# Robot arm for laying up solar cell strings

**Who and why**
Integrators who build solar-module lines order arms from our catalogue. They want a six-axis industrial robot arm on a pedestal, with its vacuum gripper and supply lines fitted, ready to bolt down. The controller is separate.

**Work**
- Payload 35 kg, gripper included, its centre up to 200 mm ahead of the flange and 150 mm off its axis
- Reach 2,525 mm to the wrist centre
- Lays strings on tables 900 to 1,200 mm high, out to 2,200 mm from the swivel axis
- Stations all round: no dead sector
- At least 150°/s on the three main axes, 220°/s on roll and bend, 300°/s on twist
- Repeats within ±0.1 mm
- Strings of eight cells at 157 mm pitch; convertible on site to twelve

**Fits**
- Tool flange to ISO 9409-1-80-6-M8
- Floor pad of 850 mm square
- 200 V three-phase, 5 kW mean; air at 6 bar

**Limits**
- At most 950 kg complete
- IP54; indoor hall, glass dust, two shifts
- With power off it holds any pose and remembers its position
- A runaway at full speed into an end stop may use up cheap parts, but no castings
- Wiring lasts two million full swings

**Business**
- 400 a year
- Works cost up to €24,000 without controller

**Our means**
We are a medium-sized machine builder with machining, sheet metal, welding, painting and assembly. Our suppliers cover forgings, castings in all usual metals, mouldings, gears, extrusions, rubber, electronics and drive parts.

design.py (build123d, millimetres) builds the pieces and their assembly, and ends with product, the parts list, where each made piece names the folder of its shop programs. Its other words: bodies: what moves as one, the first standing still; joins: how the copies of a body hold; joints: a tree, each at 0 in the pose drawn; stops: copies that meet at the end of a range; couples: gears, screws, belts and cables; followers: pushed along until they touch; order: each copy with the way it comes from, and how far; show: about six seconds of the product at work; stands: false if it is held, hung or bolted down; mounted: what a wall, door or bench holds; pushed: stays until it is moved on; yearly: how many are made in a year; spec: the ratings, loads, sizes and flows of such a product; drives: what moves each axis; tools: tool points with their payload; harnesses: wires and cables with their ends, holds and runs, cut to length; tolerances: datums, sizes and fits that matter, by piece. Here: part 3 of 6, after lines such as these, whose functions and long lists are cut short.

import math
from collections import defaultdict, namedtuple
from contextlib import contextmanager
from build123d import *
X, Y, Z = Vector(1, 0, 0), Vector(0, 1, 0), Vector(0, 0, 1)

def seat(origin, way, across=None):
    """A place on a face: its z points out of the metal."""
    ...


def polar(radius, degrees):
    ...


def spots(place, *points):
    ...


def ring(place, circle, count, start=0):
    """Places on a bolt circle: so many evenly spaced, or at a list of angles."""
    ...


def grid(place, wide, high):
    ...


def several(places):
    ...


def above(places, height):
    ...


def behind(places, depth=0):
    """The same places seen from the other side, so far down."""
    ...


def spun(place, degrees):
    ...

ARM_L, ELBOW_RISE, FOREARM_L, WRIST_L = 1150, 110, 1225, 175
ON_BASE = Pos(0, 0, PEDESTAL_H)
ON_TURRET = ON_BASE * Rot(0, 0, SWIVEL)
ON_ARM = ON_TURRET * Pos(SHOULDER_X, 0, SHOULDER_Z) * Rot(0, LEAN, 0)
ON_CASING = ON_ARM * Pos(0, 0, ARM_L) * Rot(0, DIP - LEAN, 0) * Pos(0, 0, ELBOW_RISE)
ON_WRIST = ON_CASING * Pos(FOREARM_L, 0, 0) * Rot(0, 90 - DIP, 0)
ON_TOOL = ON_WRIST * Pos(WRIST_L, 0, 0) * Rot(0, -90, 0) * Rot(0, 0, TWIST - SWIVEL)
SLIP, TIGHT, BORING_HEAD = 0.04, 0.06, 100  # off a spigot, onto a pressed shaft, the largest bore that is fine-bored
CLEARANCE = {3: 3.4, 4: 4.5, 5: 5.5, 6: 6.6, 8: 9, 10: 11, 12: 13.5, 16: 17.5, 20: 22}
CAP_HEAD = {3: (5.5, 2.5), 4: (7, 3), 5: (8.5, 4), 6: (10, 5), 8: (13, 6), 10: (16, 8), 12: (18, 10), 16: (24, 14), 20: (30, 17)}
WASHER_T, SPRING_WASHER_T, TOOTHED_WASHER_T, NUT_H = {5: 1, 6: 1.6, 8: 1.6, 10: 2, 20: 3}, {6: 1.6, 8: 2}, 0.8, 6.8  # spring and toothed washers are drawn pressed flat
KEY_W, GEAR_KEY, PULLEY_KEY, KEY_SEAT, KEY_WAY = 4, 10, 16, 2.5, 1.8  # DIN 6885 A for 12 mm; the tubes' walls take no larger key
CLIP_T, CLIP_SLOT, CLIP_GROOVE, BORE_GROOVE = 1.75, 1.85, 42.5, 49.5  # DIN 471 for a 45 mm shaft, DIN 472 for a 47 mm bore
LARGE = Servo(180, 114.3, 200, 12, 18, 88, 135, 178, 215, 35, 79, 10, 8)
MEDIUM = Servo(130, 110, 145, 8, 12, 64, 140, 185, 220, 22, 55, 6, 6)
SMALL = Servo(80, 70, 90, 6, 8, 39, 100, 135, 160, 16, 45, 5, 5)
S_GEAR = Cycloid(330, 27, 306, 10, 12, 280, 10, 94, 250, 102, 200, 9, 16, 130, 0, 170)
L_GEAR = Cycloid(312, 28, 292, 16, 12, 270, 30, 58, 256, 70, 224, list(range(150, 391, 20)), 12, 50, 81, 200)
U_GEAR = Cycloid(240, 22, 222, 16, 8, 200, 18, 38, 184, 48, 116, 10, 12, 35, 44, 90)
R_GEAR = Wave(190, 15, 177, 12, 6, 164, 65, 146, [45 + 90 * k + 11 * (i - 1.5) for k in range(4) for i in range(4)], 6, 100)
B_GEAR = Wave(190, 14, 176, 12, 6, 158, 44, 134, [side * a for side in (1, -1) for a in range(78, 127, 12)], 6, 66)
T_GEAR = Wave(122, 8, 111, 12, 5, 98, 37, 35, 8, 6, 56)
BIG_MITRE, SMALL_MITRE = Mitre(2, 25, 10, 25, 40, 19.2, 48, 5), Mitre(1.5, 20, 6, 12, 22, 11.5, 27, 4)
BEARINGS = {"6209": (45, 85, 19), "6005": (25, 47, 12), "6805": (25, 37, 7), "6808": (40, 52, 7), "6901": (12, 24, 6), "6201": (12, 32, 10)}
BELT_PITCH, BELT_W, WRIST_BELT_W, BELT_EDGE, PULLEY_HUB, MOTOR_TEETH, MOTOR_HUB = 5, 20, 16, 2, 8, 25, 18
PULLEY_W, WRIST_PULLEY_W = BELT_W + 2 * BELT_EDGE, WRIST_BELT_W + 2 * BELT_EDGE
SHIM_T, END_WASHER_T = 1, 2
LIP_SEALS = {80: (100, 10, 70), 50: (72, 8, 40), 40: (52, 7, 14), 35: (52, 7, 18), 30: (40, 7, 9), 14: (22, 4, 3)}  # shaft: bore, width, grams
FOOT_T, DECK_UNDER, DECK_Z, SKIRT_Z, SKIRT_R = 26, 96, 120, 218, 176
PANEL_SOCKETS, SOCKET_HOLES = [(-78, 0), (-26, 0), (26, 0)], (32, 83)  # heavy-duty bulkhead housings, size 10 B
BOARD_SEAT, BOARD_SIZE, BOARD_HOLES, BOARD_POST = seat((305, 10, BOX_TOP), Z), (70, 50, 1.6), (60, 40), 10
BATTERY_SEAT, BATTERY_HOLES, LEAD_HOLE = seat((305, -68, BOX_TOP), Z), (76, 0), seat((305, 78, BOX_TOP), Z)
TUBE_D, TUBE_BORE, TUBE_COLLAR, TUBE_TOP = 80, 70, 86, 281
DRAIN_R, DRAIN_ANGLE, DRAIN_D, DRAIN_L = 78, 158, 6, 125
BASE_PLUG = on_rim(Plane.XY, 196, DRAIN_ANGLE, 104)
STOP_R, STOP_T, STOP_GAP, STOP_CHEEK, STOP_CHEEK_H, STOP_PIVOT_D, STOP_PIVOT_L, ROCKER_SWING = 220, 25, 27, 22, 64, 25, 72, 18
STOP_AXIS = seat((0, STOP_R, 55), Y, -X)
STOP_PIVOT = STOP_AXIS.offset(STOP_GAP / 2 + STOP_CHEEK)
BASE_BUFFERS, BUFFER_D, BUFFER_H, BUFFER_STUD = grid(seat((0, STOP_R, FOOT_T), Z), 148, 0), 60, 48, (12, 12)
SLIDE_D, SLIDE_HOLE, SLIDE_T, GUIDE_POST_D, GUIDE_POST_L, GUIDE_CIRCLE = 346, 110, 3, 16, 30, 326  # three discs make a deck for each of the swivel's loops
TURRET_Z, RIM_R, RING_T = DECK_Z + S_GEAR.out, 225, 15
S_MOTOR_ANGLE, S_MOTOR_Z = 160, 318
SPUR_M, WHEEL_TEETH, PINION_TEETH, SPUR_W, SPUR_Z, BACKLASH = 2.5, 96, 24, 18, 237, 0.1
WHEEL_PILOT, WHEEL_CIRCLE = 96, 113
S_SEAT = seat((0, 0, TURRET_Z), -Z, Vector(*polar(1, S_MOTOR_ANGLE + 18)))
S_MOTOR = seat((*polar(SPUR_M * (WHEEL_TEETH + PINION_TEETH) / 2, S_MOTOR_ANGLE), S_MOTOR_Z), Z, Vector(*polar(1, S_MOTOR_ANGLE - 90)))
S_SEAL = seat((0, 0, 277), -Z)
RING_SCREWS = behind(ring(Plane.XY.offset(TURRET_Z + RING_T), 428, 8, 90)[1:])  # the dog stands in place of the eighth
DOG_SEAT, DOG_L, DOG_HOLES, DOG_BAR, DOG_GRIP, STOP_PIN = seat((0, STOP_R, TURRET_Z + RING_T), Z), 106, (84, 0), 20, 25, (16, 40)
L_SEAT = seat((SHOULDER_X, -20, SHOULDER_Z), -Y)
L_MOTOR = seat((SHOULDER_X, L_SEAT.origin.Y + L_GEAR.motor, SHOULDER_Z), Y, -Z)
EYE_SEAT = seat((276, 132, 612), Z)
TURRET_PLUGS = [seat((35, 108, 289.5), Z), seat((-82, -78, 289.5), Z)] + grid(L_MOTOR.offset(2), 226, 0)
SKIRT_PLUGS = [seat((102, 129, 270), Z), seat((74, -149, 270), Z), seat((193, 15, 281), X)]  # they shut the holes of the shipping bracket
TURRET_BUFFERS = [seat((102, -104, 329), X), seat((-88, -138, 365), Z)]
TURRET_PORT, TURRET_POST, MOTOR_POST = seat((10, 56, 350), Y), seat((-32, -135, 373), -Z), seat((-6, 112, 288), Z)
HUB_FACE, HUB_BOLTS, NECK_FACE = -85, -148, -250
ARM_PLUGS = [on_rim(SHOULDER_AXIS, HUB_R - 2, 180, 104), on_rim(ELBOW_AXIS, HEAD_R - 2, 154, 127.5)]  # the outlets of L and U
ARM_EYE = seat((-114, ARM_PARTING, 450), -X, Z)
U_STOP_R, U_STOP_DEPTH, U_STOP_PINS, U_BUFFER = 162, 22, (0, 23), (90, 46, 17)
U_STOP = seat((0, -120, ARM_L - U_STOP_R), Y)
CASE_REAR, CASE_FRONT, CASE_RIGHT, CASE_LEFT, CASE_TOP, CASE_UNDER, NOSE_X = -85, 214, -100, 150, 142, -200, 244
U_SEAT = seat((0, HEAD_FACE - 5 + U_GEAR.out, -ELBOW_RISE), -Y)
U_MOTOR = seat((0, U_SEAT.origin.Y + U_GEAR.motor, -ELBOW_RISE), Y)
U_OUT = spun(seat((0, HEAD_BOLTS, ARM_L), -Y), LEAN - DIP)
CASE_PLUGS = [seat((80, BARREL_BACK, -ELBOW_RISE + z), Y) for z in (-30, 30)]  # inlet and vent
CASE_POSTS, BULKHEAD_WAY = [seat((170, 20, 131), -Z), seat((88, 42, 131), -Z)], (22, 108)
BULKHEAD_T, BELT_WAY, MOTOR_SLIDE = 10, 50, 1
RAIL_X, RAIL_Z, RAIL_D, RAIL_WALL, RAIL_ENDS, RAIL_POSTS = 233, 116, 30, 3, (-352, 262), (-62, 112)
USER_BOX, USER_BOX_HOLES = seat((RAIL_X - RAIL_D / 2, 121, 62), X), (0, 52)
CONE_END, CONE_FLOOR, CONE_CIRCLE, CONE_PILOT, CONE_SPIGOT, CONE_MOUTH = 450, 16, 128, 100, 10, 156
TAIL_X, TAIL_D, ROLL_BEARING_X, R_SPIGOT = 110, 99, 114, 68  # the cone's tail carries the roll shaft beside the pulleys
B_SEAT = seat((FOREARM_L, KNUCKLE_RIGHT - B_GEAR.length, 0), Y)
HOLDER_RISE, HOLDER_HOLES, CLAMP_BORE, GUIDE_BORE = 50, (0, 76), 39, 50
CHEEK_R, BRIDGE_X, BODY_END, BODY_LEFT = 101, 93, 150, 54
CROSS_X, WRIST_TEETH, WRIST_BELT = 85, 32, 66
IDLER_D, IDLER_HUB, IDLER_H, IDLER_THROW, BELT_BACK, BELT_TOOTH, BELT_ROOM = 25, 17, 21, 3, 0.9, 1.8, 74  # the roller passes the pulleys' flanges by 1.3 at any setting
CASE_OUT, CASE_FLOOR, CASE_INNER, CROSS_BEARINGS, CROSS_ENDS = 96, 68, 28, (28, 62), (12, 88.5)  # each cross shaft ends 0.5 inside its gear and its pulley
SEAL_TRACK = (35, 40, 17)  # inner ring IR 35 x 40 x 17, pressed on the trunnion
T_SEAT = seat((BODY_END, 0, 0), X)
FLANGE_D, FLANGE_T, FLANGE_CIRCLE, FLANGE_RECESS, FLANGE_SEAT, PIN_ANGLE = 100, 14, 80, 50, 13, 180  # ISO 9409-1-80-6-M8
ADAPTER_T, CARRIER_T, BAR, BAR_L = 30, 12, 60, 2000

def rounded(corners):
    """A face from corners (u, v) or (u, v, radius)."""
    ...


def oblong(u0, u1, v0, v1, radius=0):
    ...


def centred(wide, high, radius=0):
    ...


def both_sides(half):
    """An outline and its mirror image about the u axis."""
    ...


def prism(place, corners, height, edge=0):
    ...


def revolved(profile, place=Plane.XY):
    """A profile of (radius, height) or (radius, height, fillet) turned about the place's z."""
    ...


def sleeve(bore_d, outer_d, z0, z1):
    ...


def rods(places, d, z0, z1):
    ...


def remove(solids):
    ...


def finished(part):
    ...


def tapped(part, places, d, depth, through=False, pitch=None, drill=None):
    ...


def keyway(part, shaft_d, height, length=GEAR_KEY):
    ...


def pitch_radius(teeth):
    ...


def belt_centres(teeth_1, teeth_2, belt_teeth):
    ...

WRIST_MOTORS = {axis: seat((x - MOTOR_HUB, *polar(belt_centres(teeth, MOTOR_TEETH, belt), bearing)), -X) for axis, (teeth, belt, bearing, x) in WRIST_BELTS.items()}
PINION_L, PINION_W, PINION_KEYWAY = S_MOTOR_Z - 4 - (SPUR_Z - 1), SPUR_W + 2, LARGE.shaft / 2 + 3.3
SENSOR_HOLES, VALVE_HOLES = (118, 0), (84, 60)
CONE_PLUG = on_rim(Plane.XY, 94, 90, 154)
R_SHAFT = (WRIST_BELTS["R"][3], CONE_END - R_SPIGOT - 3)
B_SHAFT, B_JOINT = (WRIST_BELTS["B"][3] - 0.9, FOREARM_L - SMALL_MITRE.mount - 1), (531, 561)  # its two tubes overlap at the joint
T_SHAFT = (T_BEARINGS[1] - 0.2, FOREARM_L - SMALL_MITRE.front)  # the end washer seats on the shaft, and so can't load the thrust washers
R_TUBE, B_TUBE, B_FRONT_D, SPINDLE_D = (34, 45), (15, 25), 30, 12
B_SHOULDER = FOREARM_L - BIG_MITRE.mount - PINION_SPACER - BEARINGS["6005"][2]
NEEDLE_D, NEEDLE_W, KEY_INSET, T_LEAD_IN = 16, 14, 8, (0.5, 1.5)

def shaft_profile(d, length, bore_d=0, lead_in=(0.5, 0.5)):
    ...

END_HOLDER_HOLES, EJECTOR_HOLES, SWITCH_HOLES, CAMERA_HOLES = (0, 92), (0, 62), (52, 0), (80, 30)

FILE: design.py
def make_backup_board():
    """Keeps the encoders' turn counts alive from the lithium pack"""
    long, wide, thick = BOARD_SIZE
    with BuildPart() as p:
        with BuildSketch():
            Rectangle(long, wide)
            with GridLocations(*BOARD_HOLES, 2, 2):
                Circle(1.6, mode=Mode.SUBTRACT)
        extrude(amount=thick)
        return finished(p)


# ---- Standard parts
def hexagon(across, z0, z1, place=Plane.XY):
    return prism(place.offset(z0), [polar(across / math.sqrt(3), 60 * k) for k in range(6)], z1 - z0)


def make_cap_screw(d, length):
    head, key = CAP_HEAD[d]
    with BuildPart() as p:
        add(revolved([(0, -length), (d / 2 - 0.6, -length), (d / 2, 0.6 - length), (d / 2, 0), (head / 2, 0), (head / 2, 0.9 * d), (0.44 * head, d), (0, d)]))
        remove(hexagon(key, 0.45 * d, d))
    return p.part


def make_earth_bolt():
    """ISO 4017 M8x50, threaded up to its head."""
    with BuildPart() as p:
        add(revolved([(0, -50), (3.4, -50), (4, -49.4), (4, 0), (0, 0)]))
        add(hexagon(13, 0, 5.3))
    return p.part


def make_washer_screw(d, length, spring=0):
    """Its washer, and a spring washer so thick, are captive, so they can't drop into a casting."""
    screw = Pos(0, 0, WASHER_T[d] + spring) * make_cap_screw(d, length)
    with BuildPart() as p:
        add([screw] + rods(Plane.XY, 2 * d, 0, WASHER_T[d]))
        if spring:
            add(rods(Plane.XY.offset(WASHER_T[d]), 2 * d - 0.8, 0, spring))
    return p.part


def make_button_screw(d, length):
    with BuildPart() as p:
        add(revolved([(0, -length), (d / 2, -length), (d / 2, 0), (0.875 * d, 0), (0.875 * d, 0.08 * d), (0.72 * d, 0.34 * d), (0.4 * d, 0.55 * d), (0, 0.55 * d)]))
        remove(hexagon(0.625 * d, 0.2 * d, d))
    return p.part


def make_set_screw(d, length):
    with BuildPart() as p:
        add(rods(Plane.XY, d, -length, 0))
        remove(hexagon(d / 2, -2, 0))
    return p.part


def make_washer(bore_d, outer_d, thick):
    with BuildPart() as p:
        add(sleeve(bore_d, outer_d, 0, thick))
    return p.part


def make_pinion_washer():
    pilot = LARGE.shaft / 2 - 0.1
    with BuildPart() as p:
        add(revolved([(4.2, -2.5), (pilot, -2.5), (pilot, 0), (21, 0), (21, 3), (4.2, 3)]))
    return p.part


def make_circlip(groove_d, thick):
    r = groove_d / 2
    with BuildPart() as p:
        with BuildSketch():
            with Locations((0, 0.5 * thick)):
                Circle(r + 2.2 * thick)
            add(rounded(oblong(-4.5 * thick, 4.5 * thick, -r - 3.3 * thick, 0, 1)))
            Circle(r, mode=Mode.SUBTRACT)
            remove(rounded(oblong(-1.6 * thick, 1.6 * thick, -2 * r, 0)))
            with Locations([(side * 3 * thick, -r - 2 * thick) for side in (-1, 1)]):
                Circle(0.7 * thick, mode=Mode.SUBTRACT)
        extrude(amount=thick)
    return p.part


def make_bore_circlip():
    r = BORE_GROOVE / 2
    with BuildPart() as p:
        with BuildSketch():
            Circle(r)
            with Locations((0, -0.9)):
                Circle(r - 3.5, mode=Mode.SUBTRACT)
            add([rounded(oblong(x - 2.5, x + 2.5, 2.6 - r, 8 - r, 1)) for x in (-8, 8)])
            remove(rounded(oblong(-5.5, 5.5, -2 * r, 0)))
            with Locations((-8, 5.4 - r), (8, 5.4 - r)):
                Circle(1.25, mode=Mode.SUBTRACT)
        extrude(amount=CLIP_T)
    return p.part


def make_v_ring(d):
    """As fitted, stretched by a tenth; its lip runs on z = 0."""
    with BuildPart() as p:
        add(revolved([(d / 2 + r, z) for r, z in ((0, 2.2), (6.2, 0), (6.5, 0.5), (1.2, 3.4), (3.6, 4.4), (3.6, 8), (0, 8))]))
    return p.part


def make_nut(d, across, high):
    with BuildPart() as p:
        add(hexagon(across, 0, high))
        remove(rods(Plane.XY, d, 0, high))
    return p.part


def make_dowel(d, length):
    with BuildPart() as p:
        add(revolved(shaft_profile(d, length)))
    return p.part


def make_key(length):
    with BuildPart() as p:
        add(prism(Plane.XY, centred(length - 0.1, KEY_W, KEY_W / 2), KEY_W))
    return p.part


def make_o_ring(bore_d, cord):
    with BuildPart() as p:
        Torus((bore_d + cord) / 2, cord / 2)
    return p.part


def make_lip_seal(d):
    outer_d, wide, _ = LIP_SEALS[d]
    r, h = d / 2, (outer_d - d) / 2
    case = [(0.93, 0), (1, 0.1), (1, 0.9), (0.93, 1), (0.72, 1), (0.72, 0.28)]
    lip = [(0.3, 0.28), (0.25, 0.42), (0.36, 0.6), (0.36, 0.88), (0.23, 0.95), (0, 0.72), (0.2, 0.28), (0.22, 0)]
    with BuildPart() as p:
        add(revolved([(r + a * h, b * wide) for a, b in case] + [(r + a * wide, b * wide) for a, b in lip]))
    return p.part


def make_bearing_ring(size, outer):
    d, outer_d, wide = BEARINGS[size]
    r, rim = d / 2 + 0.16 * (outer_d - d) + 0.02 * outer, outer_d / 2
    race = [(r, 0.3 * wide), (r - 0.5, 0.5 * wide), (r, 0.7 * wide)]
    shield = rim - 0.14 * (outer_d - d)
    with BuildPart() as p:
        add(revolved([(rim, 0), (shield, 0), (shield, 0.3), (r, 0.3), *race, (r, wide - 0.3), (shield, wide - 0.3), (shield, wide), (rim, wide)] if outer else [(d / 2, 0), (r, 0), *race, (r, wide), (d / 2, wide)]))
    return p.part


def make_seal_track():
    bore_d, outer_d, wide = SEAL_TRACK
    with BuildPart() as p:
        add(revolved(shaft_profile(outer_d, wide, bore_d, (0.4, 1))))
    return p.part


def make_grease_plug():
    with BuildPart() as p:
        add(rods(Plane.XY, 10, -6, 2))
        remove(hexagon(5, -2, 3))
    return p.part


def make_eye_bolt():
    with BuildPart() as p:
        add(revolved([(0, -27), (8, -27), (8, 0), (17.5, 0), (17.5, 5), (11, 12), (0, 12)]))
        with Locations(seat((0, 0, 33), Y)):
            Torus(24.5, 7)
    return p.part


def make_buffer():
    r, (stud, long) = BUFFER_D / 2, BUFFER_STUD
    with BuildPart() as p:
        add(revolved([(0, -long), (stud / 2, -long), (stud / 2, 0), (r, 0), (r, 4), (r - 1.5, 4), (r - 1.5, BUFFER_H - 8), (r, BUFFER_H - 8), (r, BUFFER_H, 2), (0, BUFFER_H)]))
    return p.part


def make_elbow_buffer():
    """A steel core on two pins, with a crush pad and a striking plate on each side."""
    long, wide, thick = U_BUFFER
    with BuildPart() as p:
        add(prism(Plane.XY, centred(long, wide, 2), thick))
        remove([prism(at, centred(26, 3), thick) for at in grid(Plane.XY, 56, wide)] + rods(grid(Plane.XY, *U_STOP_PINS), STOP_PIN[0] + 0.1, 0, thick))
    return p.part


def make_guide_post():
    with BuildPart() as p:
        add(rods(Plane.XY, GUIDE_POST_D, 0, GUIDE_POST_L) + rods(Plane.XY, 6, -12, 0))
        remove(rods(Plane.XY, 6, GUIDE_POST_L - 11, GUIDE_POST_L))
    return p.part


POST_L = 50


def make_tie_post():
    with BuildPart() as p:
        add([hexagon(10, 0, POST_L)] + rods(Plane.XY, 6, -10, 0))
    return p.part


def make_board_post():
    with BuildPart() as p:
        add([hexagon(5.5, 0, BOARD_POST)] + rods(Plane.XY, 3, -6, 0))
        remove(rods(Plane.XY, 3, 3, BOARD_POST))
    return p.part


def make_sealing_cap():
    with BuildPart() as p:
        add(revolved([(0, 0), (27.5, 0), (27.5, -7), (26.8, -8), (25, -8), (25, -2), (0, -2)]))
    return p.part


def barbs(r):
    """Three ribs that fold over in a bore of this radius."""
    return [corner for z in (-12, -8, -4) for corner in ((r - 1, z), (r + 0.5, z + 2.5), (r - 1, z + 2.5))] + [(r - 1, 0)]


def make_tube_plug():
    with BuildPart() as p:
        add(revolved([(0, -12), *barbs(RAIL_D / 2 - RAIL_WALL), (RAIL_D / 2, 0), (RAIL_D / 2, 5, 3), (7, 7), (6, 15, 3), (0, 15)]))
    return p.part


def make_grommet():
    with BuildPart() as p:
        add(revolved([(16, -10), (20, -10), (20, 3), (24, 3), (24, 7, 2), (16, 7, 2)]))
    return p.part


def make_slot_nut():
    with BuildPart() as p:
        add(prism(Plane.XY.offset(-4.6), centred(22, 19, 1), 4.6))
        add(prism(Plane.XY, centred(22, 7.8), 3))
        remove(rods(Plane.XY, 8, -5, 3))
    return p.part


# ---- Servo motors: the shaft points along z, the flange's face lies on z = 0
def motor_outline(m):
    h, c = m.square / 2, m.corner * math.sqrt(2) - m.square / 2
    return both_sides([(h, c, 2), (c, h, 2), (-c, h, 2), (-h, c, 2)])


PLUGS = {"Large power plug": (40, seat((62, 0, 28), X)), "Power plug": (23, seat((42, 0, 20), X)), "Encoder plug": (17, seat((42, 0, 20), X))}  # thread, outlet


def motor_plugs(m):
    return "Large power plug" if m is LARGE else "Power plug", "Encoder plug"


def motor_sockets(m):
    """Power with brake, and encoder."""
    if m is SMALL:
        return seat((32, 0, -m.brake - 10), -Z, Y), seat((-8, 0, -m.encoder - 6), -Z, Y)
    return seat((m.square / 2 + 16, 0, 26 - m.stator), X), seat((0.32 * m.square + 14, 0, 17 - m.encoder), X)


def make_motor_stator(m):
    with BuildPart() as p:
        add(prism(Plane.XY.offset(-m.flange), centred(m.square, m.square, m.square / 12), m.flange))
        add(prism(Plane.XY.offset(-m.stator), motor_outline(m), m.stator - m.flange))
        add(rods(Plane.XY, m.spigot - SLIP, 0, 3))
        if m is not SMALL:
            thread = PLUGS[motor_plugs(m)[0]][0]
            add(rods(motor_sockets(m)[0], thread, -16, 0) + [prism(motor_sockets(m)[0].offset(-16), centred(thread + 13, thread + 13, 3), 4)])
        remove(rods(ring(Plane.XY, m.circle, 4, 45), 5 + 2 * MOTOR_SLIDE if m is SMALL else CLEARANCE[m.screw], -m.flange, 0))
        remove(rods(Plane.XY, m.shaft + 5.1, -m.stator, 3) + rods(Plane.XY, 0.6 * m.square + 1.4, 11.8 - m.stator, 0.2 - m.flange - 8))
    return p.part


def make_motor_rotor(m):
    with BuildPart() as p:
        add(rods(Plane.XY, m.shaft, 4, m.reach) + rods(Plane.XY, m.shaft + 5, -m.brake + 1, 4) + rods(Plane.XY, 9, 9 - m.encoder, 0))
        add(rods(Plane.XY, 0.6 * m.square, 12 - m.stator, -m.flange - 8))
        add(prism(seat((m.shaft / 4, 0, m.reach / 2 + 4), X, Z), centred(0.7 * m.reach, m.key, m.key / 2), m.shaft / 4 + 0.3 * m.key))
        remove(rods(Plane.XY, m.end_screw, m.reach - 20, m.reach))
    return p.part


def make_motor_brake(m):
    with BuildPart() as p:
        add(prism(seat((0, 0, -m.stator), -Z), motor_outline(m), m.brake - m.stator, 1.5))
        if m is SMALL:
            add(prism(motor_sockets(m)[0].offset(-10), centred(18, 12, 1), 10))
        remove(rods(Plane.XY, m.shaft + 5.2, -m.brake, 0))
    return p.part


def make_motor_encoder(m):
    with BuildPart() as p:
        add(revolved([(0, -m.encoder), (0.31 * m.square, -m.encoder, 4), (0.31 * m.square, -m.brake), (4.6, -m.brake), (4.6, 8 - m.encoder), (0, 8 - m.encoder)]))
        add(prism(motor_sockets(m)[1].offset(-6), centred(17, 11, 1), 6) if m is SMALL else rods(motor_sockets(m)[1], PLUGS["Encoder plug"][0], -20, 0))
    return p.part


def make_angled_plug(thread, outlet):
    r, top = thread / 2, outlet.origin.Z + thread / 2 + 2
    with BuildPart() as p:
        add(revolved([(0, 0), (r, 0), (r, -8), (r + 2.5, -8), (r + 2.5, 5), (r + 1, 6), (r + 1, top, 6), (0, top)]))
        add(rods(outlet, thread - 2, -outlet.origin.X, 0) + [hexagon(thread, -12, -2, outlet)])
    return p.part


# ---- Reducers: the flange's seat lies on z = 0, the output looks along z; their teeth aren't drawn
CORD, GROOVE_W, GROOVE_DEEP = 2, 2.8, 1.55


def groove(bore_d, z0):
    return sleeve(bore_d + CORD - GROOVE_W, bore_d + CORD + GROOVE_W, z0, z0 + GROOVE_DEEP)


def races(r, heights, size):
    """The line along which rolling elements hold one part in the other."""
    return [point for z in heights for point in ((r, z - size), (r - size, z), (r, z + size))]


def make_cycloid_case(g):
    r, body = g.carrier / 2 + 0.03, (g.body - SLIP) / 2
    with BuildPart() as p:
        add(revolved([(r, g.front), (body, g.front), (body, g.thick), (g.flange / 2, g.thick), (g.flange / 2, 0), (body, 0), (body, 1 - g.rear), (body - 1, -g.rear), (r, -g.rear), *races(r, (22 - g.rear, g.front - 10), 6)]))
        remove(rods(ring(Plane.XY, g.circle, g.count), CLEARANCE[g.screw], 0, g.thick) + [groove(g.body + 2, 0)])
    return p.part


def make_cycloid_carrier(g):
    r, i, rear = (g.carrier - SLIP) / 2, g.hub / 2 + 0.05, 10 - g.rear
    hollow = [(TUBE_COLLAR / 2 + 1, g.out), (TUBE_COLLAR / 2 + 1, 80), (i, 80), *races(i, (14, 60), 4)[::-1]] if g is S_GEAR else [(i, g.out)]
    with BuildPart() as p:
        add(revolved([(i, rear), (r, rear), *races(r, (22 - g.rear, g.front - 10), 6), (r, g.out - 1), (r - 1, g.out), *hollow]))
        remove(rods(ring(Plane.XY, g.out_circle, g.out_holes), g.out_screw, g.out - 2 * g.out_screw, g.out) + [groove(g.seal, g.out - GROOVE_DEEP)])
        if g is S_GEAR:  # the grease passes the three cranks
            remove(rods(ring(Plane.XY, 2 * DRAIN_R, 3, S_MOTOR_ANGLE + 18 - DRAIN_ANGLE), 12, rear, g.out))
    return p.part


def make_swivel_input():
    r, top, i = S_GEAR.hub / 2, TURRET_Z - SPUR_Z, TUBE_COLLAR / 2 + 1
    with BuildPart() as p:
        add(revolved([(i, top - 6), ((WHEEL_PILOT - SLIP) / 2, top - 6), ((WHEEL_PILOT - SLIP) / 2, top), (r, top), *races(r, (14, 60), 4), (r, 79), (i, 79)]))
        remove(rods(ring(Plane.XY, WHEEL_CIRCLE, 6, 18), 6, top, top + 15))
    return p.part


def make_input_gear(g, m, grip):
    """In the motor's frame: keyed on its shaft, and drawn on by a screw through the middle."""
    with BuildPart() as p:
        add(revolved([(m.shaft / 2, 4), (g.hub / 2, 4), (g.hub / 2, m.reach), (m.shaft / 2, m.reach + 10), (m.shaft / 2, m.reach + grip), (m.end_screw / 2 + 0.4, m.reach + grip), (m.end_screw / 2 + 0.4, m.reach + 1), (m.shaft / 2, m.reach + 1)]))
        remove(prism(Plane.XY, oblong(0, m.shaft / 2 + 0.33 * m.key, -m.key / 2, m.key / 2), m.reach))
    return p.part


def hub_keyway(bore_d, z0, z1):
    return prism(Plane.XY.offset(z0), oblong(0, bore_d / 2 + KEY_WAY, -KEY_W / 2, KEY_W / 2), z1 - z0)


# Size 45 has a crossed roller race of 154, which allows 1130 N m of tilt. R's unit is built to order with a second race of 134 (size 40's, 850 N m), 60 behind the first.
# They share a tilt as 49 and 36 in 100, the rest as a couple between them, and so allow 2290 N m. The level forearm with 35 kg puts 500 N m on R, 1570 while L comes
# to speed in 0.35 s, 1660 in an emergency stop, and 1910 at most with the load 250 out from the flange
WAVE_RACE, WAVE_CAM, ROLL_SET_SCREW = 77, 31, seat((0, 28.5, R_SHAFT[1] - CONE_END - 9), Y)
REAR_RACE, REAR_RACE_Z, REAR_WALL = 67, -51, 8 - R_SPIGOT


def make_wave_flexspline(g):
    """With the outer rings of the crossed roller bearings."""
    r, flange, i, spigot, second = WAVE_RACE + 0.05, (g.flange - SLIP) / 2, WAVE_CAM + 0.05, (CONE_MOUTH - SLIP) / 2, REAR_RACE + 0.05
    rear = [(spigot, 0), (spigot, -25), (spigot - 1, -28), (spigot - 1, -R_SPIGOT), (i, -R_SPIGOT), (i, REAR_WALL), (second, REAR_WALL), *races(second, [REAR_RACE_Z], 3), (second, 3)] if g is R_GEAR else [(i, 0), (i, 3)]
    with BuildPart() as p:
        add(revolved([(r, 3), *races(r, [9], 3), (r, g.thick), (flange, g.thick), (flange, 0), *rear]))
        remove(rods(ring(Plane.XY, g.circle, g.count, 15), CLEARANCE[g.screw], 0, g.thick))
    return p.part


def make_wave_circular_spline(g):
    i, pilot = WAVE_CAM + 0.05, (g.pilot - SLIP) / 2
    rear = [(i, REAR_WALL + 0.2), (REAR_RACE, REAR_WALL + 0.2), *races(REAR_RACE, [REAR_RACE_Z], 3), (REAR_RACE, 3.2)] if g is R_GEAR else [(i, 3.2)]
    with BuildPart() as p:
        add(revolved([*rear, (WAVE_RACE, 3.2), *races(WAVE_RACE, [9], 3), (WAVE_RACE, g.thick + 0.4), (g.body / 2, g.thick + 0.4), (g.body / 2, g.length - 1), (g.body / 2 - 1, g.length), (pilot, g.length), (pilot, g.length + 5),
                      (22, g.length + 5), (22, g.length - 9), (i, g.length - 9), *races(i, [20], 2)]))
        remove(rods(ring(Plane.XY, g.out_circle, g.out_holes), g.out_screw, g.length - 17, g.length))
    return p.part


def make_roll_wave_generator():
    stop = R_SHAFT[1] - CONE_END
    with BuildPart() as p:
        add(revolved([(22.5, stop - 20), (WAVE_CAM, stop - 20), *races(WAVE_CAM, [20], 2), (WAVE_CAM, R_GEAR.length - 10), (18, R_GEAR.length - 10), (18, stop), (22.5, stop)]))
        remove([hub_keyway(45, stop - 20, stop)] + rods(ROLL_SET_SCREW, 5, -8, 4))
    return p.part


def make_bend_wave_generator():
    shoulder = B_GEAR.length - 10 - SHIM_T
    with BuildPart() as p:
        add(revolved([(0, 1), (WAVE_CAM, 1), *races(WAVE_CAM, [20], 2), (WAVE_CAM, shoulder), (12.5, shoulder), (12.5, shoulder + 22), (0, shoulder + 22)]))
        remove(rods(ring(Plane.XY, 48, 4, 45), 8, 0, shoulder))  # the grease passes from the cheek into the knuckle
        keyway(p, B_TUBE[1], B_GEAR.length + 2)
        return finished(p)


def make_twist_circular_spline():
    g, body = T_GEAR, (T_GEAR.body - SLIP) / 2
    with BuildPart() as p:
        add(revolved([(9.05, 1 - g.length), (12, -g.length), (body, -g.length), (body, 0), (g.flange / 2, 0), (g.flange / 2, g.thick), (44.05, g.thick), *races(44.05, [-2], 3)[::-1], (44.05, -31), (9.05, -31)]))
        remove(rods(ring(Plane.XY, g.circle, g.count, 15), CLEARANCE[g.screw], 0, g.thick))
    return p.part


TWIST_OUT = WRIST_L - BODY_END - FLANGE_T - 8


def make_twist_flexspline():
    with BuildPart() as p:
        add(revolved([(0, -14), (40.05, -14), (40.05, -30.5), (44, -30.5), *races(44, [-2], 3), (44, TWIST_OUT + 7.6), (T_GEAR.pilot / 2, TWIST_OUT + 7.6), (T_GEAR.pilot / 2, TWIST_OUT), (0, TWIST_OUT)]))
        remove(rods(ring(Plane.XY, T_GEAR.out_circle, T_GEAR.out_holes), 6, TWIST_OUT - 14, TWIST_OUT))
    return p.part


def make_twist_wave_generator():
    shoulder, end = CROSS_X + SMALL_MITRE.mount + SHIM_T - BODY_END, CROSS_X + CROSS_ENDS[0] - BODY_END
    with BuildPart() as p:
        add(revolved([(0, end), (6, end), (6, shoulder), (9, shoulder), (9, -30.9), (40, -30.9), (40, -14.2), (0, -14.2)]))
        keyway(p, SPINDLE_D, end + KEY_INSET)
        tapped(p, seat((0, 0, end), -Z), 4, 9)
        return finished(p)


# ---- Stock gears, pulleys and belts
def mitre_set_screws(g):
    """The large gear has a second hole close behind its teeth, for where its hub lies inside the reducer."""
    r = g.bore / 2 + g.screw + 1
    return [seat((0, r, g.mount - g.hub / 5), Y)] + [seat((0, -r, 30.2), -Y)] * (g is BIG_MITRE)


def make_mitre_gear(g):
    """The cone's apex lies at the origin, a tooth and the keyway on x."""
    r, s, angle = g.module * g.teeth / 2, math.sqrt(0.5), math.radians(20)
    toe, back_r = 1 - g.face * s / r, r / s

    def flank(height, side, size):
        radius = back_r + height * g.module
        roll = math.acos(min(1, back_r * math.cos(angle) / radius))
        half = (math.pi * g.module / 2 - BACKLASH) / (2 * back_r) + math.tan(angle) - angle - math.tan(roll) + roll
        out = radius * math.cos(half) - back_r
        return Vector(r + out * s, side * radius * math.sin(half), r - out * s) * size

    heights = (-1.5, -0.9, -0.4, 0, 0.5, 1)
    tooth = Solid.make_loft([Wire.make_polygon([flank(h, 1, size) for h in heights] + [flank(h, -1, size) for h in heights[::-1]]) for size in (toe, 1)], ruled=True)
    root = Vector(r - 1.25 * g.module * s, r + 1.25 * g.module * s)
    front, heel = root * (toe - 0.01), root * 1.01
    with BuildPart() as p:
        add(revolved([(g.bore / 2, g.front), (front.X, g.front), (heel.X, heel.Y), (g.hub / 2, heel.Y + heel.X - g.hub / 2), (g.hub / 2, g.mount - 1), (g.bore / 2 + 3.5, g.mount), (g.bore / 2, g.mount)]))
        add([tooth.rotate(Axis.Z, 360 * k / g.teeth) for k in range(g.teeth)])
        remove([hub_keyway(g.bore, 0, g.mount)] + rods(mitre_set_screws(g), g.screw, -g.screw - 3, 5))
    return p.part


def pulley_rim(teeth, z0, z1):
    tip, step = pitch_radius(teeth) - 0.6, 360 / teeth
    return prism(Plane.XY.offset(z0), [polar(tip - deep, step * (k + part)) for k in range(teeth) for deep, part in ((0, -0.14), (0, 0.14), (1.2, 0.24), (1.2, 0.76))], z1 - z0)

def pulley_set_screw(bore_d, hub):
    return seat((0, bore_d / 2 + 6, PULLEY_W + PULLEY_HUB / 2 if hub else PULLEY_W / 2), Y)


def flanged_rim(teeth, z0, z1):
    return [pulley_rim(teeth, z0 + 1, z1 - 1)] + rods([Plane.XY.offset(z0), Plane.XY.offset(z1 - 1)], 2 * pitch_radius(teeth) + 5, 0, 1)


def make_pulley(teeth, bore_d, hub):
    """Without flanges: the motor's pulley guides the belt."""
    long = PULLEY_W + PULLEY_HUB
    with BuildPart() as p:
        add(pulley_rim(teeth, 0, PULLEY_W))
        if hub:
            add(rods(Plane.XY, bore_d + 13, PULLEY_W, long))
        remove(rods(Plane.XY, bore_d, 0, long) + [hub_keyway(bore_d, 0, long)] + rods(pulley_set_screw(bore_d, hub), 5, -8, 20))
    return p.part


def make_wrist_pulley():
    with BuildPart() as p:
        add(flanged_rim(WRIST_TEETH, 0, WRIST_PULLEY_W))
        remove(rods(Plane.XY, SPINDLE_D, 0, WRIST_PULLEY_W) + [hub_keyway(SPINDLE_D, 0, WRIST_PULLEY_W)])
    return p.part


MOTOR_SET_SCREW = seat((0, SMALL.shaft / 2 + 6, 12), Y)


def make_motor_pulley():
    """In the motor's frame."""
    with BuildPart() as p:
        add(flanged_rim(MOTOR_TEETH, MOTOR_HUB, MOTOR_HUB + PULLEY_W) + rods(Plane.XY, 28, 4, MOTOR_HUB))
        remove(rods(Plane.XY, SMALL.shaft, 0, SMALL.reach) + rods(MOTOR_SET_SCREW, 5, -8, 2))
        remove(prism(Plane.XY, oblong(0, SMALL.shaft / 2 + 2.3, -SMALL.key / 2, SMALL.key / 2), SMALL.reach))
    return p.part


def make_idler_hub():
    """Turned about its screw, it swings the roller up to 6 mm into the belt; the belt is drawn straight"""
    with BuildPart() as p:
        add(revolved([(0, 0), (IDLER_HUB / 2, 0), *races(IDLER_HUB / 2, [8], 0.6), (IDLER_HUB / 2, IDLER_H), (0, IDLER_H)], Plane((IDLER_THROW, 0, 0))))
        remove(rods(Plane.XY, 5.3, 0, IDLER_H) + [hexagon(4, IDLER_H - 4, IDLER_H, Plane((7.5, 0, 0)))])
    return p.part


def make_idler_roller():
    r = IDLER_HUB / 2 + 0.02
    with BuildPart() as p:
        add(revolved([(r, 2), *races(r, [8], 0.6), (r, IDLER_H - 1), (IDLER_D / 2, IDLER_H - 1), (IDLER_D / 2, 2)], Plane((IDLER_THROW, 0, 0))))
    return p.part


def make_belt(teeth_1, teeth_2, belt_teeth, wide=BELT_W):
    span, radii = belt_centres(teeth_1, teeth_2, belt_teeth), (pitch_radius(teeth_1), pitch_radius(teeth_2))
    touch = math.degrees(math.acos((radii[0] - radii[1]) / span))

    def loop(out):
        a, b = (Vector(*polar(r + out, touch)) + X * x for r, x in zip(radii, (0, span)))
        c, d = Vector(b.X, -b.Y), Vector(a.X, -a.Y)
        return Wire([Edge.make_line(a, b), Edge.make_three_point_arc(b, (span + radii[1] + out, 0), c), Edge.make_line(c, d), Edge.make_three_point_arc(d, (-radii[0] - out, 0), a)])

    run = spun(seat((*polar(radii[0], touch), 0), Z), touch - 90)
    teeth = [prism(run, [(u - 1.8, 0), (u - 1.2, -BELT_TOOTH), (u + 1.2, -BELT_TOOTH), (u + 1.8, 0)], wide) for u in range(15, int(span) - 12, BELT_PITCH)]
    with BuildPart() as p:
        add(Solid.extrude(Face(loop(BELT_BACK), [loop(-0.6)]), Z * wide))
        add(teeth + [tooth.mirror(Plane.XZ) for tooth in teeth])
    return p.part


# ---- Electric and air units; each stands on z = 0
def make_bulkhead_socket():
    with BuildPart() as p:
        add([prism(Plane.XY, centred(43, 93, 4), 4), prism(Plane.XY, centred(43, 73, 5), 29)])
        add(prism(Plane.XY.offset(14), centred(49, 40, 2), 9))  # locking lever
        remove([prism(Plane.XY.offset(14), centred(36, 66, 3), 20), prism(Plane.XY, centred(34, 64, 3), 14)] + rods(grid(Plane.XY, *SOCKET_HOLES), 4.5, 0, 4))
    return p.part


INSERT_BACK = 18


def make_socket_insert(columns, rows, pin_d):
    with BuildPart() as p:
        add(prism(Plane.XY.offset(-INSERT_BACK), centred(34, 64, 3), INSERT_BACK + 14))
        with Locations((0, 0, 18)), GridLocations(28 / columns, 54 / rows, columns, rows):
            Cylinder(pin_d / 2, 8)
    return p.part


def make_panel_fitting(thread, across, high):
    with BuildPart() as p:
        add([hexagon(across, 0, 5)] + rods(Plane.XY, thread, -14, high))
        remove(rods(Plane.XY, thread - 5, 6, high))
    return p.part


def make_battery():
    with BuildPart() as p:
        add([prism(Plane.XY, centred(88, 20, 5), 3), prism(Plane.XY, centred(60, 40, 8), 22, 4)])
        remove(rods(grid(Plane.XY, *BATTERY_HOLES), 4.5, 0, 3))
    return p.part


USER_OUTLETS = spots(seat((0, -34, 28), -Y), (14, 0), (34, 0))


def make_user_box():
    with BuildPart() as p:
        add([prism(Plane.XY, centred(44, 68, 4), 5), prism(Plane.XY, centred(44, 40, 4), 12), prism(Plane.XY.offset(8), oblong(-22, 44, -20, 20, 5), 40, 3)])
        add(rods(USER_OUTLETS, 16, -16, 0))
        remove(rods(grid(Plane.XY, *USER_BOX_HOLES), 5.5, 0, 5))
    return p.part


SENSOR_PORTS = [seat((x, y, 36), Z) for x in (-39, -13, 13) for y in (-9, 9)]


def make_sensor_box():
    with BuildPart() as p:
        add(prism(Plane.XY, centred(132, 38, 5), 36, 3))
        remove(rods(grid(Plane.XY, *SENSOR_HOLES), 5.5, 0, 36) + rods(grid(Plane.XY, *SENSOR_HOLES), 10, 29, 36) + rods(SENSOR_PORTS, 12, -10, 0))
    return p.part


def make_sensor_plug():
    with BuildPart() as p:
        add(revolved([(0, -8), (6, -8), (6, 0), (7.5, 0), (7.5, 12), (6, 13), (6.5, 28), (4, 40), (0, 40)]))
    return p.part


def make_valve_block():
    with BuildPart() as p:
        add([prism(Plane.XY, centred(98, 104, 3), 10), prism(Plane.XY, centred(70, 104, 2), 28)])
        add([prism(at, centred(72, 19, 1), 26) for at in spots(Plane.XY.offset(28), *[(0, 20 * k) for k in range(-2, 3)])])
        add(prism(Plane.XY.offset(54), centred(74, 104, 3), 12, 2))
        remove(rods(grid(Plane.XY, *VALVE_HOLES), 5.5, 0, 10))
    return p.part


def holder_ring(place, bore_d):
    r = bore_d / 2
    return revolved([(r, -16), (r + 3, -22), (31, -22), (31, -9), (32, -8), (32, 8), (31, 9), (31, 22), (r + 3, 22), (r, 16)], place)


HOLDER_H, HOLDER_PLATE_T = 90, 3


def make_conduit_holder():
    """Its two halves are drawn as one, with a groove at their seam"""
    eye = seat((0, 0, HOLDER_RISE), X)
    with BuildPart() as p:
        add(prism(Plane.XY, centred(32, 92, 3), HOLDER_H))
        remove(rods(eye, CLAMP_BORE + 2, -20, 20) + [prism(at, centred(34, 4), 1) for at in grid(Plane.XY.offset(HOLDER_RISE - 0.5), 0, 92)])
        add(holder_ring(eye, CLAMP_BORE))
        remove(rods(grid(Plane.XY, *HOLDER_HOLES), 6.6, 0, HOLDER_H))
    return p.part


def make_holder_plate():
    with BuildPart() as p:
        add(prism(Plane.XY, centred(32, 92, 3), HOLDER_PLATE_T))
        remove(rods(grid(Plane.XY, *HOLDER_HOLES), 6.6, 0, HOLDER_PLATE_T))
    return p.part


def make_conduit_guide():
    eye = seat((0, 0, HOLDER_RISE), X)
    with BuildPart() as p:
        add(prism(eye.offset(-16), [(-46, -HOLDER_RISE), (46, -HOLDER_RISE), (46, 4, 3), (41, 6), (41, 42, 34), (-41, 42, 34), (-41, 6), (-46, 4, 3)], 32))
        remove(rods(eye, GUIDE_BORE + 2, -20, 20))
        add(holder_ring(eye, GUIDE_BORE))
        remove(rods(grid(Plane.XY, *HOLDER_HOLES), 6.6, 0, 10) + rods(grid(Plane.XY, *HOLDER_HOLES), 11, 10, 100))
    return p.part


END_EYE = seat((-36, 0, 96), Vector(1, 0, math.sqrt(3)), Y)


def make_end_holder():
    with BuildPart() as p:
        add([prism(Plane.XY, centred(40, 108, 6), 8), prism(seat((0, 40, 0), -Y), [(-20, 0), (62, 0), (62, 52, 8), (24, 82, 4), (-20, 50, 4)], 80)])
        add(prism(END_EYE.offset(-18), centred(78, 96, 16), 36))
        remove(rods(END_EYE, CLAMP_BORE + 2, -60, 30))
        heads = grid(END_EYE.offset(18), 54, 72)  # the screws that join its halves
        add([holder_ring(END_EYE, CLAMP_BORE)] + rods(heads, 8.5, 0, 3))
        remove([hexagon(4, 0.5, 3, at) for at in heads])
        remove(rods(grid(Plane.XY, *END_HOLDER_HOLES), 6.6, 0, 8))
    return p.part


def make_ejector():
    with BuildPart() as p:
        add([prism(Plane.XY, centred(60, 76, 4), 6), prism(Plane.XY, centred(76, 48, 3), 44, 2)])
        add([prism(at, centred(50, 14, 2), 22, 1) for at in grid(Plane.XY.offset(44), 0, 22)])
        remove(rods(grid(Plane.XY, *EJECTOR_HOLES), 5.5, 0, 6))
    return p.part


def make_vacuum_switch():
    with BuildPart() as p:
        add([prism(Plane.XY, centred(64, 16, 3), 6), prism(Plane.XY, centred(40, 40, 4), 40, 3)])
        remove(rods(grid(Plane.XY, *SWITCH_HOLES), 5.5, 0, 6) + [prism(seat((0, -19, 24), -Y), centred(26, 16, 1), 2)])
    return p.part


DISTRIBUTOR_H, DISTRIBUTOR_PORTS = 38, (-24, 0, 24)


def make_distributor():
    with BuildPart() as p:
        add(prism(Plane.XY, centred(28, 72, 2), DISTRIBUTOR_H, 1))
        add(rods([seat((0, y, 26), X) for y in DISTRIBUTOR_PORTS], 11, -28, 28))
        remove(rods(Plane.XY, 9, 0, DISTRIBUTOR_H) + rods(Plane.XY, 15, 30, DISTRIBUTOR_H))
        remove(rods([distributor_port(facing, y) for facing in (-1, 1) for y in DISTRIBUTOR_PORTS], 6, -12, 0))
    return p.part


def distributor_port(facing, y):
    return seat((28 * facing, y, 26), X * facing)


def make_blanking_plug():
    with BuildPart() as p:
        add(revolved([(0, -12), (2.5, -12), (3, -11), (3, 0), (4, 0), (4, 8, 1), (0, 8)]))
    return p.part


def make_camera():
    with BuildPart() as p:
        add(prism(Plane.XY, centred(124, 60, 6), 24, 3))
        add(rods(spots(seat((-62, 0, 12), -X), (-14, 0), (14, 0)), 15, 0, 16))
        remove(rods(grid(Plane.XY, *CAMERA_HOLES), 4, 0, 10))
    return p.part


def make_camera_lens():
    with BuildPart() as p:
        add(revolved([(0, 24), (28, 24), (26, 68, 3), (21, 68), (21, 64), (0, 64)]))
    return p.part


STEM_UP, STEM_DOWN = 52, 30


def make_suction_stem():
    with BuildPart() as p:
        add(rods(Plane.XY, 10, 0, 22) + rods(Plane.XY, 6, -STEM_DOWN, STEM_UP) + rods(Plane.XY, 9, STEM_UP - 14, STEM_UP) + [hexagon(14, -5, 0), hexagon(10, -STEM_DOWN, 7 - STEM_DOWN)])
        remove(rods(Plane.XY, 3, -STEM_DOWN, STEM_UP))
    return p.part


def make_suction_cup():
    with BuildPart() as p:
        add(revolved([(1.5, 0), (6, 0), (6, -5), (10, -8), (6.5, -11), (15, -17), (14, -17.6), (4.5, -11), (7.5, -8), (1.5, -5)], Plane.XY.offset(-STEM_DOWN)))
    return p.part


def make_bar_end_cap():
    with BuildPart() as p:
        add([prism(Plane.XY, centred(BAR, BAR, 3), 4, 1), revolved([(0, -12), *barbs(11.5), (0, 0)])])
        add(revolved([(0, 4), (6, 4), (6, 16), (14, 18), (14, 32, 3), (0, 32)]))
    return p.part


# ---- Where each copy goes, what it moves with, and in which order
PLACES, BODIES, JOINS, ORDER, BENCH = defaultdict(list), defaultdict(list, base=[]), [], [], []
MOTOR_PLUGS, SOCKETS = {}, {}


def point(frame, at):
    return [round(v, 3) for v in (frame * Pos(at.origin if isinstance(at, Plane) else at)).position]


def way(frame, direction):
    return [round(v, 6) for v in (frame * Pos(direction.z_dir if isinstance(direction, Plane) else direction)).position - frame.position]


def copies(piece, body, frame, places=Plane.XY):
    names = []
    for place in several(places):
        PLACES[piece].append(frame * place.location)
        names.append(f"{piece}-{len(PLACES[piece])}")
    BODIES[body] += names
    return names


def put(names, frame=None, side=None, travel=0, **more):
    (BENCH[-1] if BENCH else ORDER).append({"put": names, **({"from": way(frame, side), "travel": travel} if travel else {}), **more})
    return names


def fit(piece, body, frame, places=Plane.XY, travel=0, side=None, into=None, join="press"):
    """Copies that come in along their own z, or from a side."""
    names = put(copies(piece, body, frame, places), frame, several(places)[0] if side is None else side, travel)
    JOINS.extend([name, into, join] for name in names if into)
    return names


def screws(d, length, body, frame, places, grip=0, lock=False):
    return fit(f"Cap screw M{d}x{length}" + ", thread lock" * lock, body, frame, above(places, grip), length + 2)


def thread_in(piece, body, frame, place, *moves):
    """A copy that comes in round a corner; the moves lead from its place outward."""
    put(copies(piece, body, frame, place), path=[way(frame, move) for move in moves])


@contextmanager
def bench(name):
    BENCH.append([])
    yield
    ORDER.append({"group": name, "steps": BENCH.pop()})


def motor(size, axis, body, frame, place, turn=0, plug_turns=()):
    """A servo motor whose flange lies on the place; gives the rotor's frame."""
    own = behind(place)[0]
    put([name for part in ("stator", "brake", "encoder") for name in copies(f"{size} motor {part}", body, frame, own)] + copies(f"{size} motor rotor", f"{axis} rotor", frame, spun(own, turn)))
    m = LARGE if size == "Large" else MEDIUM
    for piece, socket, degrees in zip(motor_plugs(m), motor_sockets(m), plug_turns):
        on_plug = frame * own.location * spun(socket, degrees).location
        MOTOR_PLUGS[axis, piece] = fit(piece, body, on_plug, travel=10)[0], on_plug
    return spun(own, turn)


def bearing(size, frame, place, shaft, housing, travel, side=None, on_shaft="press"):
    """Sealed and greased (2RS). Shaft and housing: (body, copy)."""
    names = [copies(f"Bearing {size} {half} ring", body, frame, place)[0] for half, (body, _) in (("inner", shaft), ("outer", housing))]
    JOINS.extend([name, mate, join] for name, (_, mate), join in zip(names, (shaft, housing), (on_shaft, "press")))
    put(names, frame, place if side is None else side, travel)


def key(body, frame, shaft, d, height, piece="Parallel key"):
    fit(piece, body, frame * shaft.location, seat((d / 2 - KEY_SEAT, 0, height), X, Z), 6)


def washer_screws(d, length, body, frame, places, grip):
    fit(f"Washer screw M{d}x{length}, thread lock", body, frame, above(places, grip), length + 2)


def washered(d, length, body, frame, places, grip):
    fit(f"Washer M{d}", body, frame, above(places, grip), 10)
    return screws(d, length, body, frame, places, grip + WASHER_T[d])


def end_screw(body, frame, place):
    fit("End washer", body, frame, place, 5)
    screws(4, 10, body, frame, place, END_WASHER_T, lock=True)


def mitre(g, body, frame, place, hole=None, travel=40):
    """It slides over its key onto a shim, which is picked from the measured seats to set the backlash; the teeth's thrust presses it on that shim."""
    fit("Large mitre gear" if g is BIG_MITRE else "Small mitre gear", body, frame, place, travel, -place.z_dir)
    if g is SMALL_MITRE:
        end_screw(body, frame, behind(place, -g.front))
    if hole is not None:
        fit(f"Set screw M{g.screw}, thread lock", body, frame * place.location, mitre_set_screws(g)[hole], 45)


def reducer_rings(axis, g, case_body, carrier_body, frame, place):
    sunk = GROOVE_DEEP - CORD / 2
    fit(f"{axis} case O-ring", case_body, frame, behind(place, -sunk), g.rear + 30)
    fit(f"{axis} carrier O-ring", carrier_body, frame, place.offset(g.out - sunk), 5)


# Swivel
wheel = spun(Plane.XY.offset(SPUR_Z), S_MOTOR_ANGLE)
with bench("S reducer"):
    put(copies("S reducer case", "turret", ON_TURRET, S_SEAT) + copies("S reducer carrier", "base", ON_BASE, S_SEAT) + copies("S reducer input", "S input", ON_TURRET, S_SEAT))
    reducer_rings("S", S_GEAR, "turret", "base", ON_TURRET, S_SEAT)
    fit("Centre gear", "S input", ON_TURRET, wheel, 20)
    screws(6, 30, "S input", ON_TURRET, ring(wheel, WHEEL_CIRCLE, 6), SPUR_W, lock=True)
with bench("turret"):
    fit("Turret", "turret", ON_TURRET)
    fit("Lip seal 80", "turret", ON_TURRET, S_SEAL, 70, into="Turret-1")
    fit("Dog ring", "turret", ON_TURRET, Plane.XY.offset(TURRET_Z), 30, -Z)
    screws(6, 22, "turret", ON_TURRET, RING_SCREWS, RING_T)
    with bench("dog"):
        fit("Swivel dog", "turret", ON_TURRET, seat(DOG_SEAT.origin + Y * STOP_T / 2, -Y))
        fit("Dog pin", "turret", ON_TURRET, DOG_SEAT.offset(-STOP_PIN[1] / 2), 25, into="Swivel dog-1")
    put(["@dog"], ON_TURRET, -Z, 40)
    screws(12, 45, "turret", ON_TURRET, grid(DOG_SEAT, *DOG_HOLES), DOG_GRIP, lock=True)
    put(["@S reducer"], ON_TURRET, -Z, 60)
    screws(12, 45, "turret", ON_TURRET, ring(S_SEAT, S_GEAR.circle, S_GEAR.count), S_GEAR.thick)
fit("Base", "base", ON_BASE)  # on an open stand, until the cable loops are laid
fit("Cable tube", "base", ON_BASE, Plane.XY.offset(DECK_Z), 130, into="Base-1")
fit("Grease plug", "base", ON_BASE, BASE_PLUG, 12)
fit("Stop buffer", "base", ON_BASE, BASE_BUFFERS, 16)
fit("Stop rocker", "stop rocker", ON_BASE, spun(STOP_AXIS.offset(-STOP_T / 2), ROCKER_SWING), 80, Z)
fit("Stop pivot", "base", ON_BASE, STOP_PIVOT, 80, into="Base-1")
put(["@turret"], ON_BASE, Z, 180)
screws(16, 50, "base", ON_BASE, ring(S_SEAT, S_GEAR.out_circle, S_GEAR.out_holes), TURRET_Z - DECK_UNDER)
for place in TURRET_PLUGS + SKIRT_PLUGS:
    fit("Grease plug", "turret", ON_TURRET, place, 12)
for place in TURRET_BUFFERS:
    fit("Stop buffer", "turret", ON_TURRET, place, 16)
fit("Grommet", "turret", ON_TURRET, TURRET_PORT, 14, into="Turret-1")
with bench("S motor"):
    rotor = motor("Large", "S", "turret", ON_TURRET, S_MOTOR, 180 / PINION_TEETH, (0, 0))
    fit("Swivel pinion", "S rotor", ON_TURRET, behind(rotor, -4 - PINION_L), 90, rotor)
    fit("Pinion washer", "S rotor", ON_TURRET, rotor.offset(4 + PINION_L), 10)
    fit("Pinion screw, thread lock", "S rotor", ON_TURRET, rotor.offset(7 + PINION_L), 25)
put(["@S motor"], ON_TURRET, Z, 110)
screws(12, 35, "turret", ON_TURRET, ring(S_MOTOR, LARGE.circle, 4, 45), LARGE.flange)

# Shoulder
with bench("L reducer"):
    put(copies("L reducer case", "turret", ON_TURRET, L_SEAT) + copies("L reducer carrier", "lower arm", ON_ARM, seat((0, L_SEAT.origin.Y, 0), -Y)))
    reducer_rings("L", L_GEAR, "turret", "lower arm", ON_TURRET, L_SEAT)
put(["@L reducer"], ON_TURRET, -Y, 110)
screws(12, 50, "turret", ON_TURRET, ring(L_SEAT, L_GEAR.circle, L_GEAR.count), L_GEAR.thick)
fit("Lip seal 50", "turret", ON_TURRET, behind(L_MOTOR, 7), 20, Y, "Turret-1")
with bench("L motor"):
    rotor = motor("Large", "L", "turret", ON_TURRET, L_MOTOR, plug_turns=(180, 180))
    fit("L reducer input gear", "L rotor", ON_TURRET, rotor, 85)
    screws(8, 70, "L rotor", ON_TURRET, rotor, LARGE.reach + 56, lock=True)
put(["@L motor"], ON_TURRET, Y, 150)
screws(12, 30, "turret", ON_TURRET, ring(L_MOTOR, LARGE.circle, 4, 45), LARGE.flange)
fit("Eye bolt", "turret", ON_TURRET, EYE_SEAT, 30)
fit("Lower arm", "lower arm", ON_ARM, travel=60, side=-Y)
screws(12, 80, "lower arm", ON_ARM, ring(seat((0, HUB_BOLTS, 0), -Y), L_GEAR.out_circle, L_GEAR.out_holes))
for place in ARM_PLUGS:
    fit("Grease plug", "lower arm", ON_ARM, place, 12)
fit("Eye bolt", "lower arm", ON_ARM, ARM_EYE, 30)
stop_pins = fit("Elbow stop pin", "lower arm", ON_ARM, grid(U_STOP.offset(-U_STOP_DEPTH), *U_STOP_PINS), 30, into="Lower arm-1")
fit("Elbow stop buffer", "lower arm", ON_ARM, U_STOP, 25)
JOINS += [["Elbow stop buffer-1", pin, "glue"] for pin in stop_pins]

# Elbow
with bench("U reducer"):
    put(copies("U reducer case", "casing", ON_CASING, U_SEAT) + copies("U reducer carrier", "lower arm", ON_CASING, U_SEAT))
    reducer_rings("U", U_GEAR, "casing", "lower arm", ON_CASING, U_SEAT)
with bench("U motor"):
    rotor = motor("Medium", "U", "casing", ON_CASING, U_MOTOR, plug_turns=(0, 0))
    fit("U reducer input gear", "U rotor", ON_CASING, rotor, 60)
    screws(6, 35, "U rotor", ON_CASING, rotor, MEDIUM.reach + 21, lock=True)
cone = seat((NOSE_X, 0, 0), X)
with bench("elbow"):
    fit("Elbow casing", "casing", ON_CASING)
    fit("Grease plug", "casing", ON_CASING, CASE_PLUGS, 12)
    thread_in("Tie post", "casing", ON_CASING, CASE_POSTS[0], Z * -70, X * -80, Y * 200)
    fit("Lip seal 35", "casing", ON_CASING, behind(U_MOTOR, 7), 200, Y, "Elbow casing-1")
    put(["@U reducer"], ON_CASING, -Y, 70)
    screws(8, 40, "casing", ON_CASING, ring(U_SEAT, U_GEAR.circle, U_GEAR.count), U_GEAR.thick)
    put(["@U motor"], ON_CASING, Y, 280)
    screws(8, 25, "casing", ON_CASING, ring(U_MOTOR, MEDIUM.circle, 4, 45), MEDIUM.flange)
    fit("Root cone", "casing", ON_CASING, cone, 150)
    fit("Grease plug", "casing", ON_CASING * cone.location, CONE_PLUG, 12)
    washer_screws(10, 40, "casing", ON_CASING, ring(cone, CONE_CIRCLE, 12, 15), CONE_FLOOR)
put(["@elbow"], ON_CASING, Y, 30)
screws(12, 40, "lower arm", ON_ARM, ring(U_OUT, U_GEAR.out_circle, U_GEAR.out_holes))

# Forearm and wrist. Each mitre gear's x points to its mesh; the driven one is turned by half a tooth
centre = (FOREARM_L, 0, 0)
bend_pinion, bend_gear = seat(centre, -X, -Y), spun(seat(centre, -Y, -X), 180 / BIG_MITRE.teeth)
twist_pinion, twist_gear = seat(centre, -X, Y), spun(seat(centre, Y, -X), 180 / SMALL_MITRE.teeth)
cross_pinion, cross_gear = seat((CROSS_X, 0, 0), Y, X), spun(seat((CROSS_X, 0, 0), X, Y), 180 / SMALL_MITRE.teeth)
roll_line, bend_line = seat((0, 0, 0), X, Y), seat((0, 0, 0), X, -Y)
with bench("twist shaft"):
    fit("Twist shaft", "T shaft", ON_CASING, roll_line.offset(T_SHAFT[0]))
    fit("Thrust washer", "T shaft", ON_CASING, twist_pinion.offset(SMALL_MITRE.mount), 30, X)
    key("T shaft", ON_CASING, roll_line, 12, T_SHAFT[1] - KEY_INSET)
    mitre(SMALL_MITRE, "T shaft", ON_CASING, twist_pinion, hole=0)
with bench("drive shafts"):
    fit("Bend shaft", "B shaft", ON_CASING, bend_line.offset(B_SHAFT[0]))
    fit("Needle bearing", "B shaft", ON_CASING, bend_line.offset(B_JOINT[1] - NEEDLE_W - 0.5), 20, X, "Bend shaft-1")
    fit("Bend pinion shaft", "B shaft", ON_CASING, bend_line.offset(B_JOINT[0]), 40, X, "Bend shaft-1")
    fit("Needle bearing", "B shaft", ON_CASING, bend_line.offset(B_SHAFT[1] - NEEDLE_W - 0.5), 20, X, "Bend pinion shaft-1")
    bearing("6005", ON_CASING, bend_line.offset(B_SHOULDER), ("B shaft", "Bend pinion shaft-1"), ("forearm", "Forearm-1"), 45, X)
    fit("Pinion spacer", "B shaft", ON_CASING, bend_pinion.offset(BIG_MITRE.mount), 35, X)
    key("B shaft", ON_CASING, bend_line, 25, B_SHAFT[1] - KEY_INSET)
with bench("B reducer"):
    generator = behind(bend_gear, B_SEAT.origin.Y)[0]
    put(copies("B reducer flexspline", "wrist", ON_WRIST, seat((0, B_SEAT.origin.Y, 0), Y)) + copies("B reducer circular spline", "forearm", ON_CASING, B_SEAT) + copies("B reducer wave generator", "B input", ON_CASING, generator))
    fit("Large shim ring", "B input", ON_CASING, bend_gear.offset(BIG_MITRE.mount), 30, Y)
    key("B input", ON_CASING, generator, 25, B_GEAR.length + 2)
    mitre(BIG_MITRE, "B input", ON_CASING, bend_gear, hole=1)
with bench("T reducer"):
    generator = cross_gear.offset(BODY_END - CROSS_X)
    put(copies("T reducer circular spline", "wrist", ON_WRIST, T_SEAT) + copies("T reducer flexspline", "tool", ON_TOOL, seat((0, 0, WRIST_L - BODY_END), -Z)) + copies("T reducer wave generator", "T input", ON_WRIST, generator))
    fit("Shim ring", "T input", ON_WRIST, cross_gear.offset(SMALL_MITRE.mount), 25, -X)
    key("T input", ON_WRIST, cross_gear, 12, CROSS_ENDS[0] + KEY_INSET)
    mitre(SMALL_MITRE, "T input", ON_WRIST, cross_gear)
